**Background**

Joiners and decorators use a hand-held burnishing machine to open the grain of softwood boards before painting, to give them an aged look, and to strip rust and old paint. The machine turns a drum-shaped wire brush wheel on a keyed spindle. The drum wears out, so owners need a replacement that they can fit themselves. Planned volume is 50,000 drums a year.

**Goals**

- Wear soft grain faster than hard grain, over a strip at least 90 mm wide with no unbrushed stripes, both new and worn.
- Give at least 10 mm of wire to wear away before anything else can touch the board.
- Weigh no more than 1.8 kg, since the user carries it.
- Run with no more than 20 N of out-of-balance force at 3,000 rpm.
- Fit either way round, so that the user can turn the drum to sharpen the tips.
- Cost no more than 9 euros to make.

**Constraints**

- Spindle: 19.05 mm diameter, with four 6 mm parallel keys to DIN 6885 at 90 degrees, 24 mm over opposite keys.
- The spindle's shoulder and end washer, each 30 mm across, clamp the drum over a length of 100 mm.
- The guard has room for a drum 125 mm in diameter and 110 mm wide.
- Speed is 600 to 3,000 rpm. Full power gives 4 Nm at top speed; a jam can reach 8 Nm, in either direction, and may fall on one key.
- The user presses the drum on the work with up to 100 N.
- No wire or other piece may come loose at 3,000 rpm.
- Work is dry and dusty; storage is in damp sheds. The user does no lubrication.

## Design

## What the spindle and the board ask for

The drum is 120 mm over the wire, which leaves 2.5 mm to the guard all round. Tip speed at 3,000 rpm is π × 0.12 × 50 = 18.8 m/s. Three loads size the parts:

- **Jam:** 8 Nm, or 8 / 0.06 = 133 N of drag at the tips.
- **Push:** 100 N, radially inward.
- **Spin:** the wire pulls outward and must be held at its root.

I choose 0.3 mm crimped spring steel wire. Bending stiffness goes with the fourth power of diameter, so 0.5 mm wire would be nearly eight times as stiff and treat soft and hard grain more alike. The crimp lets neighbouring wires support each other.

## How to hold 26,000 wires

| Option | Sized for this drum | Verdict |
| --- | --- | --- |
| Tufts set in a drilled core | 52,000 tips, about 124 in a 4 mm hole: some 420 holes a drum, 21 million fillings a year | too much work for the cost aim |
| One strip brush wound in a helix | about 2.4 m of channel bent edgewise; its two ends take all the torque | hard to form and anchor |
| Stacked ring sections | ten, each closed by itself | chosen |

Ten sections sit at 9.8 mm pitch. The outer wires of each lean about 12° to meet the next section's at the face. Five sections would need a throat twice as wide and a lean of 22°, so more of the wire would strike at a slant.

## Keeping the wire in at 3,000 rpm

Each section folds 2,600 wires at their middles round three turns of 0.8 mm soft steel wire. The 85 g of wire, at a mean radius of about 48 mm, pulls with 0.085 × 314² × 0.048 = 400 N. Hoop tension is 400 / 2π = 64 N, or 42 MPa over three turns. Each end carries about 21 N into a knot of three twists.

Two 0.5 mm side plates, welded back to back, shut over the fold. Their throat is 1.8 mm wide. The 5,200 legs take 368 mm² of its 449 mm², or 82%. Twenty-four dimples in each plate, 0.3 mm deep, resist creep round the drum. The rims flare outward so that the wires do not bend over a cut edge.

## Getting 8 Nm from the keys to the wire

A stack clamped by friction alone would need about 0.9 kN at the tube's two lips (8 Nm / (2 × 0.15 × 29 mm)). That force would have to survive creep in plastic spacers. I key every step as far as the side plates instead:

1. The keys push on four keyways in two bore inserts. All 8 Nm on one key is 760 N on two lands of 2.9 × 16 mm, or 8 MPa.
2. Four inward beads in the tube's wall sit in grooves in the inserts. The grooves have draft, so their outer part bears first. One insert alone on 10 mm of bead sees 340 N / (4 × 1.1 × 10) = 8 MPa.
3. Four outward splines on the tube drive notches in every side plate. All 8 Nm on one section is 302 N / (8 × 1.1 × 0.5) = 69 MPa.

## A core light enough to carry

A solid aluminium core in the tube would weigh 0.40 kg and take the drum to 1.9 kg, over the limit. Two ribbed nylon inserts weigh about 0.12 kg together. Each is 50 mm long, so its mould cores stay short. Bore and keyways are parallel from 6 to 22 mm inside each end, which supports the drum near both ends. The inserts butt in the middle and take the end screw's clamp.

Steel spacers would add about 0.45 kg and also break the limit, so the spacers are glass-filled polypropylene.

## One tube as core and rivet

The tube slides through the stack with 0.4 mm of play. It is then swelled from 50.8 to 51.2 mm to fill the holes, and its ends are curled into 59.5 mm lips. This replaces a threaded core and nuts, which serves the cost aim. The lips overlap the flanges by 4.1 mm and lie flush with the inserts.

The flanges are 89 mm across against the side plates' 83 mm, so they back the outermost wires.

## Materials and processes at 50,000 drums a year

| Piece | Count | Material | Process | What it asks of the shape |
| --- | --- | --- | --- | --- |
| Centre tube | 1 | mild steel S235, phosphated | saw welded tube, press beads and splines, swell, curl | stock size; 1.2 mm bead roots |
| End flange | 2 | steel DC01, 0.8 mm, painted | stamp | one thickness, shallow steps |
| Bore insert | 2 | PA6-GF30 | injection mould | even walls, draft, crush ribs in place of machining |
| Side plate | 20 | galvanised steel DX51D, 0.5 mm | stamp, spot weld, press shut | flat web 7 mm wide for the welds |
| Wrap wire | 10 | mild steel S235, galvanised | wind and twist | thin wire, wide radius |
| Spacer | 9 | PP-GF30, 3.4 mm | injection mould | plain ring with draft |

At a million side plates a year, stamping from galvanised coil avoids a separate plating step.

**Bought:** brass-plated, crimped spring steel wire, 0.3 × 70 mm, in cut bundles.

## Assembly, from the inside of each section outward

1. Weld two side plates back to back, with their rims still open.
2. Lay a bundle across the rims. Run the wrap wire in over its middle, which folds the wires into the groove, and twist the ends.
3. Press the rims shut.
4. Stand the tube on its first lip. Add a flange, then sections and spacers in turn, each section a quarter turn from the last to spread the knots, then the second flange.
5. Press the stack to height, swell the tube and curl the second lip.
6. Turn each insert until it finds the beads, then press both home on a keyed mandrel that lines up the keyways.
7. Trim the wire, locating on the bore, spin every drum once, then oil and pack it.

## Check against the brief

| Target | Result | Verdict |
| --- | --- | --- |
| Brushed strip 90 mm, no stripes | 102 mm over the wire, and sections meet when new; after 10 mm of wear, gaps of up to 1.8 mm open between them | missed when worn: before release, the side plates' rims must run in a wave round the drum, in step from section to section, so that each gap wanders sideways by more than its own width; the end flanges must make room for it; to be tested on boards, new and worn |
| Soft grain wears faster | 0.3 mm crimped wire | to be tested |
| 10 mm of wire to wear | 15 mm over most of the face; 13 mm at the end wires, which splay and are trimmed shorter | met |
| Mass 1.8 kg | 1.6 kg, of which 0.85 kg is wire | met |
| Out of balance 20 N | play in bore and spacers gives about 9 N; uneven wire adds to it | to be tested |
| Fits either way round | both ends alike, keyways in line | met |
| Cost 9 euros | stamped plates, inserts used as moulded and the riveting tube serve it | not costed: pieces, wire and work must be priced before release |
| Spindle and keys | bore 19.15 mm, keyways 6.15 mm wide and 24.8 mm across a pair | met as drawn; moulding scatter could use up the 0.1 mm of play in the bore, so the first pressed-in inserts are to be gauged and the mould cores corrected to suit |
| Clamped length 100 mm | two inserts of 50 mm | met in length; how much of the end screw's clamp the nylon loses by creep must be worked out, once the machine's maker gives the screw's force |
| Guard 125 × 110 mm | 120 × 102 mm | met |
| 8 Nm jam | keyways, beads and notches as worked above; the wire's grip in the throat is not proven | to be tested |
| 100 N push | with the drag, 167 N on one section's 51.2 × 1 mm of hole: 3 MPa; the wire's bending is not worked out | to be tested |
| Nothing loose at 3,000 rpm | wrap wire at 42 MPa, but neither the knot's hold nor the brush wire's fatigue life at the throat is proven; the tube's lips are stretched so far that the weld seam may split; the spacers may creep | missed: the lips must first be made smaller and the spacers' seats wider, as set out below; the knot's hold and the wire's fatigue are to be tested |
| Dust and damp | steel is phosphated, painted, zinc-coated or brass-plated; cut edges and wire tips are bare, so the drum is oiled before packing; it has no moving parts for the user to lubricate | to be tested |

Of these weak spots I accept only the last; the other two stay open:

- The lip's edge stretches by 23% (48.4 to 59.5 mm), which is close to what mild steel tube bears. The weld seam is where it would split first. A split lip could let a flange and sections work loose at speed, so before release the lip must be made smaller, to a size that curling trials show the seam to bear; it will overlap the flange by less.
- The spacers touch the side plates on a ring less than 1 mm wide and may creep. The stack could then loosen along the axis, though the splines would still drive it. The side plates must therefore get a wider flat where the spacers bear, sized from the stack's clamping force and the plastic's creep.
- The drum cannot be opened, so a worn one is thrown away whole.

The model does not have the changes needed before release yet: its side plates' rims still run straight round the drum, its end flanges make no room for a wave, its lips are still 59.5 mm across, and its spacers still bear on the narrow ring.

design.py (build123d, millimetres) builds the pieces and their assembly, and ends with product, the parts list, where each made piece names the folder of its shop programs. Its other words: joins: how the copies of a body hold; order: each copy with the way it comes from, and how far; show: about six seconds of the product at work; stands: false if it is held, hung or bolted down; mounted: what a wall, door or bench holds; set: formed after fitting; spins: how it spins; part_of: the larger machine; yearly: how many are made in a year; spec: the ratings, loads, sizes and flows of such a product.

FILE: design.py
"""Wire brush drum, 120 x 100, for the keyed spindle of a burnishing machine."""
import math
import random

from build123d import *


DRUM_D = 120  # over the trimmed wire
WIDTH = 100  # over the inserts

# Centre tube: welded precision tube, EN 10305-3, its weld scarfed inside
STOCK_D = 50.8
HOLE_D = 51.2  # in plates and flanges
TUBE_WALL = 1.2
TUBE_BORE = HOLE_D - 2 * TUBE_WALL  # a mandrel sizes it, and swells the tube until it fills the holes
LIP_D = 59.5
LIP_H = 2.2  # flush with the inserts
LIP_BEND = 1.8 * TUBE_WALL  # outside radius
SEAM_ANGLE = 4
SEAM_ARC = 1.5
SEAM_DEPTH = 0.15
BEAD_R = 3
BEAD_H = 1.5
BEAD_ROOT = TUBE_WALL  # inside radius where a bead leaves the wall
BEAD_L = 80  # inward beads key the inserts, and find their grooves before the crush ribs bite
BEAD_AXIS_R = TUBE_BORE / 2 - BEAD_H + BEAD_R
SPLINE_L = 94  # outward beads key the plates and end under the flanges
SPLINE_AXIS_R = HOLE_D / 2 + BEAD_H - BEAD_R
SPLINE_ANGLE = 45  # from the inward beads
NOTCH_R = BEAD_R + 0.1

# End flange; heights are from the seat under the lip
FLANGE_D = 89
FLANGE_T = 0.8
FLANGE_SEAT = 2.2  # from the drum's end
STEP_FOOT_R = 34.5
STEP_TOP_R = 37
STEP_H = 1.1
CROWN_H = 2.2
RIM_H = 2.2
FLANGE_BEND = 1.4

# Bore insert, used as moulded
BORE_D = 19.15  # wheel bore 19.05 (3/4 inch)
KEYWAYS = 4
KEY_ANGLE = 16
KEY_W = 6.15  # slides over a DIN 6885 key, 6 x 6
KEY_R = 12.4
KEY_CORNER = 0.4
HUB_D = 27.5
BOSS_W = 13.5  # the hub's wall round a keyway
BOSS_R = 16.8
BOSS_CORNER = 3
RIB_W = 4.5
RING_BORE = 41
WINDOW_CORNER = 0.5
INSERT_D = 48.5
INSERT_L = WIDTH / 2  # the two butt, and so bear the spindle's end screw
LAND_L = 16  # bore and keyways are parallel here, where their two cores meet
LAND_Z = 14  # its middle, from the end face
CRUSH_RIBS = 8  # over the windows, where the ring gives and the bore keeps its size
CRUSH_D = TUBE_BORE + 0.3  # as moulded
FIT_D = TUBE_BORE + 0.1  # as the tube leaves them: a press fit
CRUSH_TIP_R = 24.9  # of their V at the end face; its draft leads them in
CRUSH_W = 3
GROOVE_R = BEAD_R + 0.1
GROOVE_L = BEAD_L / 2 + 0.2
DRAFT = 0.6

# Brush sections; heights are from a section's middle
SECTIONS = 10
SECTION_TURN = 360 / KEYWAYS  # each against the last, to even out the balance
SPACER_D = 76
SPACER_BORE = HOLE_D + 2 * BEAD_H + 0.3  # rides on the splines
SPACER_T = 3.4
NEST = 0.3  # a flange's step seats this deep in the last plate's dish
STACK_Z = FLANGE_SEAT + FLANGE_T - NEST
PITCH = (WIDTH - 2 * STACK_Z + SPACER_T) / SECTIONS
SECTION_T = PITCH - SPACER_T
PLATE_D = 83
PLATE_T = 0.5
PLATE_BEND = 1.5
WEB_R = 33.6  # the two plates are spot welded on the flat inside this, 7 wide
FOLD_H = SECTION_T / 2 - PLATE_T
POCKET_R = (34.8, 37.3)
PINCH_R = (39, 40.4)
PINCH_H = 0.9  # the wire fills four fifths of the throat
FLARE_H = 1.7
TEETH = 24  # dimples in the throat, which keep the wire from creeping round
TOOTH_AXIS_R = 39.8
TOOTH_R = 1.5
TOOTH_H = 0.3
WRAP_R = 35.8
WRAP_D = 0.8
WRAP_TURNS = 3
WRAP_PITCH = 1.2
KNOT_ARC = 30  # over which the two ends leave the turns, pass each other and are twisted together
WRAP_H = (WRAP_TURNS - KNOT_ARC / 360) * WRAP_PITCH
LIFT_ANGLE = 11  # from the knot's middle: here each end has risen over the next turn
TWISTS = 3
TWIST_L = 10
TWIST_R = 0.45
TWIST_AXIS_R = 37.1
EYE_H = WRAP_H + WRAP_D

# Wire fill
WIRE_D = 0.3
FILL_GRAMS = 85  # 2,600 folded wires a section
KNOT_ROOM = [(WRAP_R, 0), (PINCH_R[0] + WIRE_D, 0), (WRAP_R + 1.5 * WRAP_D, EYE_H / 2), (WRAP_R, EYE_H / 2)]
ROOT_R = 41  # the wires part at the throat's mouth
FAN_R = 44  # the wire has spread to FAN_H here, under the flange's rim
FAN_H = 3.2
LAYERS = 220  # 2,640 of a section's 5,200 tips are drawn
TIPS_IN_LAYER = 12
LAYER_TURN = 11.5  # staggers the layers
STRAY = 1.2  # degrees
CRIMPS = 6  # half waves in the free length
CRIMP_H = 0.45
LEAN = 5  # degrees round the drum from a wire's root to its tip, at most
TRIM_SCATTER = (0.1, 0.5)
OVERHANG = 1  # the outermost wire splays beyond the hub
END_SPLAY = OVERHANG + STACK_Z - SPACER_T / 2
MIDDLE_Z = OVERHANG + WIDTH / 2

# Profiles of the formed pieces, (r, z): the tube's bore, the flange's outer face, the plate's face toward the wire
LIP_Z = WIDTH / 2 - FLANGE_SEAT
TUBE_PROFILE = [(LIP_D / 2, LIP_Z), (LIP_D / 2, LIP_Z + LIP_H), (TUBE_BORE / 2, LIP_Z + LIP_H),
                (TUBE_BORE / 2, -LIP_Z - LIP_H), (LIP_D / 2, -LIP_Z - LIP_H), (LIP_D / 2, -LIP_Z)]
FLANGE_PROFILE = [(FLANGE_D / 2, CROWN_H - RIM_H), (FLANGE_D / 2, CROWN_H), (STEP_TOP_R, STEP_H),
                  (STEP_FOOT_R, 0), (HOLE_D / 2, 0)]
PLATE_PROFILE = [(HOLE_D / 2, 0), (WEB_R, 0), *[(r, FOLD_H) for r in POCKET_R],
                 *[(r, PINCH_H) for r in PINCH_R], (PLATE_D / 2, FLARE_H)]


def sheet(profile, bend, thickness):
    """The section of a formed sheet, which lies on the left of its profile."""
    with BuildLine(mode=Mode.PRIVATE) as line:
        FilletPolyline(*profile, radius=bend)
    return Face(line.wire().offset_2d(thickness, side=Side.LEFT))


def notched_hole():
    """A hole with a notch for each of the tube's splines, its mouth rounded to the spline's roots."""
    with BuildSketch() as hole:
        Circle(HOLE_D / 2)
        with PolarLocations(SPLINE_AXIS_R, KEYWAYS, SPLINE_ANGLE):
            Circle(NOTCH_R)
        fillet(hole.vertices(), BEAD_ROOT)
    return hole.sketch


def notched_ring(profile, bend, thickness):
    """A formed ring that is keyed to the tube."""
    with BuildPart() as ring:
        with BuildSketch(Plane.XZ):
            add(sheet(profile, bend, thickness))
        revolve(axis=Axis.Z)
        extrude(notched_hole(), amount=thickness, both=True, mode=Mode.SUBTRACT)
    return ring.part


def bead(length, inset=0):
    """A round-ended bead about its own axis."""
    with BuildPart() as body:
        with BuildSketch(Plane.YZ):
            SlotOverall(length - 2 * inset, 2 * (BEAD_R - inset), rotation=90)
            split(bisect_by=Plane.YZ)
        revolve(axis=Axis.Z)
    return body.part


def make_centre_tube():
    inward = PolarLocations(BEAD_AXIS_R, KEYWAYS, KEY_ANGLE - SEAM_ANGLE)
    outward = PolarLocations(SPLINE_AXIS_R, KEYWAYS, KEY_ANGLE - SEAM_ANGLE + SPLINE_ANGLE)
    with BuildPart() as tube:
        with BuildSketch(Plane.XZ):
            add(sheet(TUBE_PROFILE, LIP_BEND, TUBE_WALL))
        revolve(axis=Axis.Z)
        for places, length, side in ((inward, BEAD_L, Mode.INTERSECT), (outward, SPLINE_L, Mode.SUBTRACT)):
            with BuildPart():
                with places:
                    add(bead(length))
                Cylinder((TUBE_BORE + TUBE_WALL) / 2, WIDTH, mode=side)
            fillet(tube.edges(Select.NEW), BEAD_ROOT)
            with places:
                add(bead(length, TUBE_WALL), mode=Mode.SUBTRACT)
            fillet(tube.edges(Select.NEW), BEAD_ROOT + TUBE_WALL)
        with BuildSketch(Plane.XZ):  # weld seam
            add(sheet(TUBE_PROFILE, LIP_BEND, SEAM_DEPTH))
        revolve(axis=Axis.Z, revolution_arc=SEAM_ARC, mode=Mode.SUBTRACT)
    return tube.part


def make_end_flange():
    return notched_ring(FLANGE_PROFILE, FLANGE_BEND, FLANGE_T)


def tooth_places():
    """On the plate that is turned over, the teeth fall between those of the other."""
    return [Rot(Z=(k + 0.25) * 360 / TEETH) * Pos(TOOTH_AXIS_R, 0, PINCH_H - TOOTH_H + TOOTH_R) for k in range(TEETH)]


def make_side_plate():  # as pressed shut on the wire
    with BuildPart() as plate:
        with Locations(tooth_places()):
            Sphere(TOOTH_R)
        split(bisect_by=Plane.XY.offset(PINCH_H + PLATE_T / 2), keep=Keep.BOTTOM)
        add(notched_ring(PLATE_PROFILE, PLATE_BEND, PLATE_T))
        with Locations(tooth_places()):
            Sphere(TOOTH_R - PLATE_T, mode=Mode.SUBTRACT)
    return plate.part


def make_spacer():
    with BuildPart() as spacer:
        with BuildSketch():
            Circle(SPACER_D / 2)
            Circle(SPACER_BORE / 2, mode=Mode.SUBTRACT)
        extrude(amount=SPACER_T, taper=DRAFT)
    return spacer.part


def wrap_turns():
    """The wrap wire's centre line from one side of the knot to the other, in quarter turns."""
    helix = Rot(Z=KNOT_ARC / 2) * Helix(WRAP_PITCH, WRAP_H, WRAP_R, center=(0, 0, -WRAP_H / 2)).edge()
    quarters = 4 * WRAP_TURNS
    return [helix.trim(k / quarters, (k + 1) / quarters) for k in range(quarters)]


def wrap_along(edges):
    """The wrap wire about a centre line."""
    with BuildPart() as wrap:
        with BuildSketch(edges[0] ^ 0):
            Circle(WRAP_D / 2)
        sweep(path=edges, clean=False)
    return wrap.part


def make_wrap_wire():
    turns = wrap_turns()
    knot = Plane((TWIST_AXIS_R, -TWIST_L / 2), x_dir=(0, 0, 1), z_dir=(0, 1, 0))
    twist = knot * Helix(TWIST_L / TWISTS, TWIST_L, TWIST_R).edge()
    lifted = Vector(WRAP_R + WRAP_D, 0, (WRAP_H - WRAP_PITCH) / 2).rotate(Axis.Z, -LIFT_ANGLE)
    tail = Spline(turns[-1] @ 1, lifted, twist @ 0, tangents=(turns[-1] % 1, twist % 0)).edge()
    return wrap_along([*[(Rot(X=180) * edge).reversed() for edge in (twist, tail)], *turns, tail, twist])


def make_bore_insert(crest_d=FIT_D):
    from_axis = (Align.MIN, Align.CENTER)
    with BuildPart() as insert:
        with BuildSketch():
            Circle(INSERT_D / 2)
            with PolarLocations(CRUSH_TIP_R - CRUSH_W / 2, CRUSH_RIBS, 180 / CRUSH_RIBS):
                RegularPolygon(CRUSH_W / 2, 4)
        extrude(amount=INSERT_L, taper=DRAFT)
        with BuildSketch():  # the crush ribs' crests are parallel
            Circle(crest_d / 2)
        extrude(amount=INSERT_L, mode=Mode.INTERSECT)
        with BuildSketch():
            Circle(RING_BORE / 2)  # windows between ring, hub and ribs
            Circle(HUB_D / 2, mode=Mode.SUBTRACT)
            with PolarLocations(0, KEYWAYS):
                RectangleRounded(BOSS_R, BOSS_W, BOSS_CORNER, align=from_axis, mode=Mode.SUBTRACT)
                Rectangle(INSERT_D / 2, RIB_W, align=from_axis, mode=Mode.SUBTRACT)
            offset(amount=-WINDOW_CORNER)
            offset(amount=WINDOW_CORNER)
        extrude(amount=INSERT_L, taper=-DRAFT, mode=Mode.SUBTRACT)
        with BuildSketch(Plane.XY.offset(LAND_Z)) as land:  # bore and keyways
            Circle(BORE_D / 2)
            with PolarLocations(0, KEYWAYS):
                RectangleRounded(KEY_R, KEY_W, KEY_CORNER, align=from_axis)
        extrude(amount=LAND_L / 2, both=True, mode=Mode.SUBTRACT)
        for way in (-1, 1):
            with BuildSketch(Plane((0, 0, LAND_Z + way * LAND_L / 2), x_dir=(1, 0, 0), z_dir=(0, 0, way))):
                add(land.sketch_local)
            extrude(amount=INSERT_L - LAND_Z, taper=-DRAFT, mode=Mode.SUBTRACT)
        with Locations((0, 0, INSERT_L - GROOVE_L / 2)), PolarLocations(BEAD_AXIS_R, KEYWAYS):  # for the beads
            Cone(GROOVE_R, GROOVE_R + GROOVE_L * math.tan(math.radians(DRAFT)), GROOVE_L, mode=Mode.SUBTRACT)
    return insert.part


def crimped_wire(level, splay, scatter):
    """One wire from the pinch to its tip; level runs from -1 to 1 across the section."""
    corner_r = 0.78 * WIRE_D  # a triangle with the round wire's area
    room = PITCH / 2 - corner_r  # here it lies against the next section's wire
    lean, roll = scatter(-LEAN, LEAN), scatter(0, 360)
    root = Vector(PINCH_R[1], 0, level * (PINCH_H - corner_r)).rotate(Axis.Z, lean)
    start = Vector(FAN_R, 0, level * FAN_H).rotate(Axis.Z, lean)
    tip = Vector(DRUM_D / 2 - scatter(*TRIM_SCATTER) - splay, 0, level * (PITCH / 2 + CRIMP_H))
    points = [root, start]
    for k in range(1, CRIMPS + 1):
        out = (k + scatter(-0.3, 0.3)) / CRIMPS if k < CRIMPS else 1
        crimp = Vector(0, CRIMP_H, 0).rotate(Axis.X, roll + 180 * k + scatter(-45, 45))
        x, y, z = start + (tip - start) * out + crimp
        points.append(Vector(x, y, max(-room, min(z, room)) + splay * out ** 2))
    with BuildSketch(Plane.YZ) as section:
        RegularPolygon(corner_r, 3, rotation=roll)
    return Solid.make_loft([Pos(point) * section.sketch.wire() for point in points], ruled=True)


def make_wire_fill(splay=0):
    """One bundle, folded round the wrap wire."""
    with BuildPart() as roots:  # the folds, which spring out against the plates, are one body
        with BuildSketch(Plane.XZ):
            with BuildLine():
                FilletPolyline(*PLATE_PROFILE, radius=PLATE_BEND)
                Polyline(PLATE_PROFILE[-1], (PLATE_D / 2, -FOLD_H), PLATE_PROFILE[0])
            make_face()
            with Locations((WEB_R, 0)):
                Rectangle(ROOT_R - WEB_R, PITCH, align=Align.MIN, mode=Mode.INTERSECT)
            mirror(about=Plane.XZ)
            with Locations((WRAP_R, 0)):  # the fold's eye, and the parting of its two legs
                SlotOverall(EYE_H, WRAP_D, rotation=90, mode=Mode.SUBTRACT)
                Rectangle(ROOT_R, WIRE_D / 5, align=(Align.MIN, Align.CENTER), mode=Mode.SUBTRACT)
        revolve(axis=Axis.Z)
        with BuildSketch(Plane.XZ.rotated((0, 0, -KNOT_ARC / 2))):  # the legs part round the knot
            Polygon(*KNOT_ROOM, align=None)
            mirror(about=Plane.XZ)
        revolve(axis=Axis.Z, revolution_arc=KNOT_ARC, mode=Mode.SUBTRACT)
        with Locations([side * tooth for side in (Rot(X=180), Location()) for tooth in tooth_places()]):
            Sphere(TOOTH_R, mode=Mode.SUBTRACT)
    scatter, wires = random.Random(0).uniform, []
    for layer in range(LAYERS):
        level = 2 * layer / (LAYERS - 1) - 1
        wire = crimped_wire(level, splay * max(level, 0) ** 2, scatter)
        wires += [Rot(Z=k * 360 / TIPS_IN_LAYER + layer * LAYER_TURN + scatter(-STRAY, STRAY)) * wire
                  for k in range(TIPS_IN_LAYER)]
    return Compound([roots.solid(), *wires])


def make_end_fill():
    return make_wire_fill(END_SPLAY)


if __name__ == "__main__":
    tube, flange, insert = make_centre_tube(), make_end_flange(), make_bore_insert()
    plate, spacer, wrap = make_side_plate(), make_spacer(), make_wrap_wire()
    fill, end_fill = make_wire_fill(), make_end_fill()
    over = Rot(X=180)
    middle = Pos(Z=MIDDLE_Z)
    ends = [middle * Rot(Z=KEY_ANGLE) * side for side in (over, Location())]
    places = [middle * Pos(Z=(k - (SECTIONS - 1) / 2) * PITCH) * Rot(Z=KEY_ANGLE + k * SECTION_TURN)
              for k in range(SECTIONS)]
    assembly = Compound(children=[
        middle * Rot(Z=SEAM_ANGLE) * tube,  # Centre tube-1
        *[end * Pos(Z=LIP_Z) * flange for end in ends],  # End flange
        *[end * Pos(Z=WIDTH / 2) * over * insert for end in ends],  # Bore insert
        *[place * side * plate for place in places for side in (over, Location())],  # Side plate
        *[place * wrap for place in places],  # Wrap wire
        *[place * Pos(Z=SECTION_T / 2) * spacer for place in places[:-1]],  # Spacer
        *[place * fill for place in places[1:-1]],  # Wire fill
        places[0] * over * end_fill,  # End fill-1
        places[-1] * end_fill,  # End fill-2
    ])

FILLS = ["End fill-1", *[f"Wire fill-{n}" for n in range(1, SECTIONS - 1)], "End fill-2"]
# Hard-drawn carbon steel wire, bought as straight bundles and drawn as folded and trimmed
BUNDLE = {"bought": "crimped brass-plated steel brush wire 0.3 x 70, cut bundle",
          "material": "spring steel", "finish": "brass", "grams": FILL_GRAMS}


def put(copy, travel, way=1):
    return {"put": [copy], "from": [0, 0, way], "travel": travel}


def section_steps(n):
    """Two plates, their rims still open, are welded into a sheave. The straight wires are laid across its rims,
    and a tucking wheel runs the wrap wire in, which folds them into the groove. The rims are then pressed shut."""
    steps = [{"put": [f"Side plate-{2 * n - 1}"]}, put(f"Side plate-{2 * n}", PITCH),
             {"put": [FILLS[n - 1]], "in_place": "tied"}, {"put": [f"Wrap wire-{n}"], "in_place": "wound"}]
    spacer = [put(f"Spacer-{n}", WIDTH + PITCH)] if n < SECTIONS else []
    return [{"group": f"section {n}", "steps": steps}, put(f"@section {n}", WIDTH + PITCH), *spacer]


product = {
    "name": "Wire brush drum 120 x 100",
    "yearly": 50000,
    "part_of": "burnishing machine",
    "pieces": {
        "Centre tube": {"folder": "centre_tube", "material": "mild steel S235", "finish": "dark grey steel",
                        "set": True},
        "End flange": {"folder": "end_flange", "material": "steel DC01", "finish": "#c8322b paint"},
        "Bore insert": {"folder": "bore_insert", "material": "PA6-GF30", "finish": "#3c403e plastic"},
        "Side plate": {"folder": "side_plate", "material": "galvanised steel DX51D", "finish": "zinc steel",
                       "set": True},
        # Annealed low-carbon binding wire, galvanised as sold
        "Wrap wire": {"folder": "wrap_wire", "material": "mild steel S235", "finish": "zinc steel", "set": True},
        "Spacer": {"folder": "spacer", "material": "PP-GF30", "finish": "black plastic"},
        "Wire fill": BUNDLE,
        "End fill": BUNDLE,
    },
    "joins": [  # the sections sit tight on the swelled tube, keyed by its splines
        *[["Centre tube-1", f"End flange-{n}", "stake"] for n in (1, 2)],  # curled lips
        *[[f"Bore insert-{n}", "Centre tube-1", "press"] for n in (1, 2)],  # and keyed by the beads
        *[[f"Side plate-{n}", f"Side plate-{n + 1}", "weld"] for n in range(1, 2 * SECTIONS, 2)],  # 8 spots of 3.5
        *[[f"Wrap wire-{n}", fill, "tie"] for n, fill in enumerate(FILLS, 1)],
        *[[f"Side plate-{n + 1}", FILLS[n // 2], "crimp"] for n in range(2 * SECTIONS)],
    ],
    "order": [  # the tube is swelled and curled before the inserts go in; the wire is trimmed last
        {"put": ["Centre tube-1"]},
        put("End flange-1", WIDTH + PITCH),
        *[step for n in range(1, SECTIONS + 1) for step in section_steps(n)],
        put("End flange-2", 2 * PITCH),
        put("Bore insert-1", INSERT_L + PITCH, -1),
        put("Bore insert-2", INSERT_L + PITCH),
    ],
    "stands": False,  # at work it is clamped on the machine's spindle
    "mounted": ["Bore insert-1", "Bore insert-2"],  # held by that spindle, not by a wall or bench
    "spins": {"axis": [0, 0, 1], "at": [0, 0, MIDDLE_Z]},  # the spindle drives it at 600 to 3,000 rpm
    "show": [{"move": {"spin": 720}, "seconds": 6, "steady": True}],
    "spec": {
        "size": [DRUM_D, DRUM_D, WIDTH + 2 * OVERHANG],
        "grams": 1600,
        "mates": [[f"Bore insert-{n}", face] for n in (1, 2) for face in ("wheel bore 19.05", "keyed hub 19")],
        "loads": [  # the user's push, and the drag of 8 Nm at the tips
            {"on": FILLS[SECTIONS // 2], "newtons": newtons, "way": way, "at": [0, -DRUM_D / 2, MIDDLE_Z + PITCH / 2]}
            for newtons, way in ((100, [0, 1, 0]), (135, [1, 0, 0]))],
    },
}
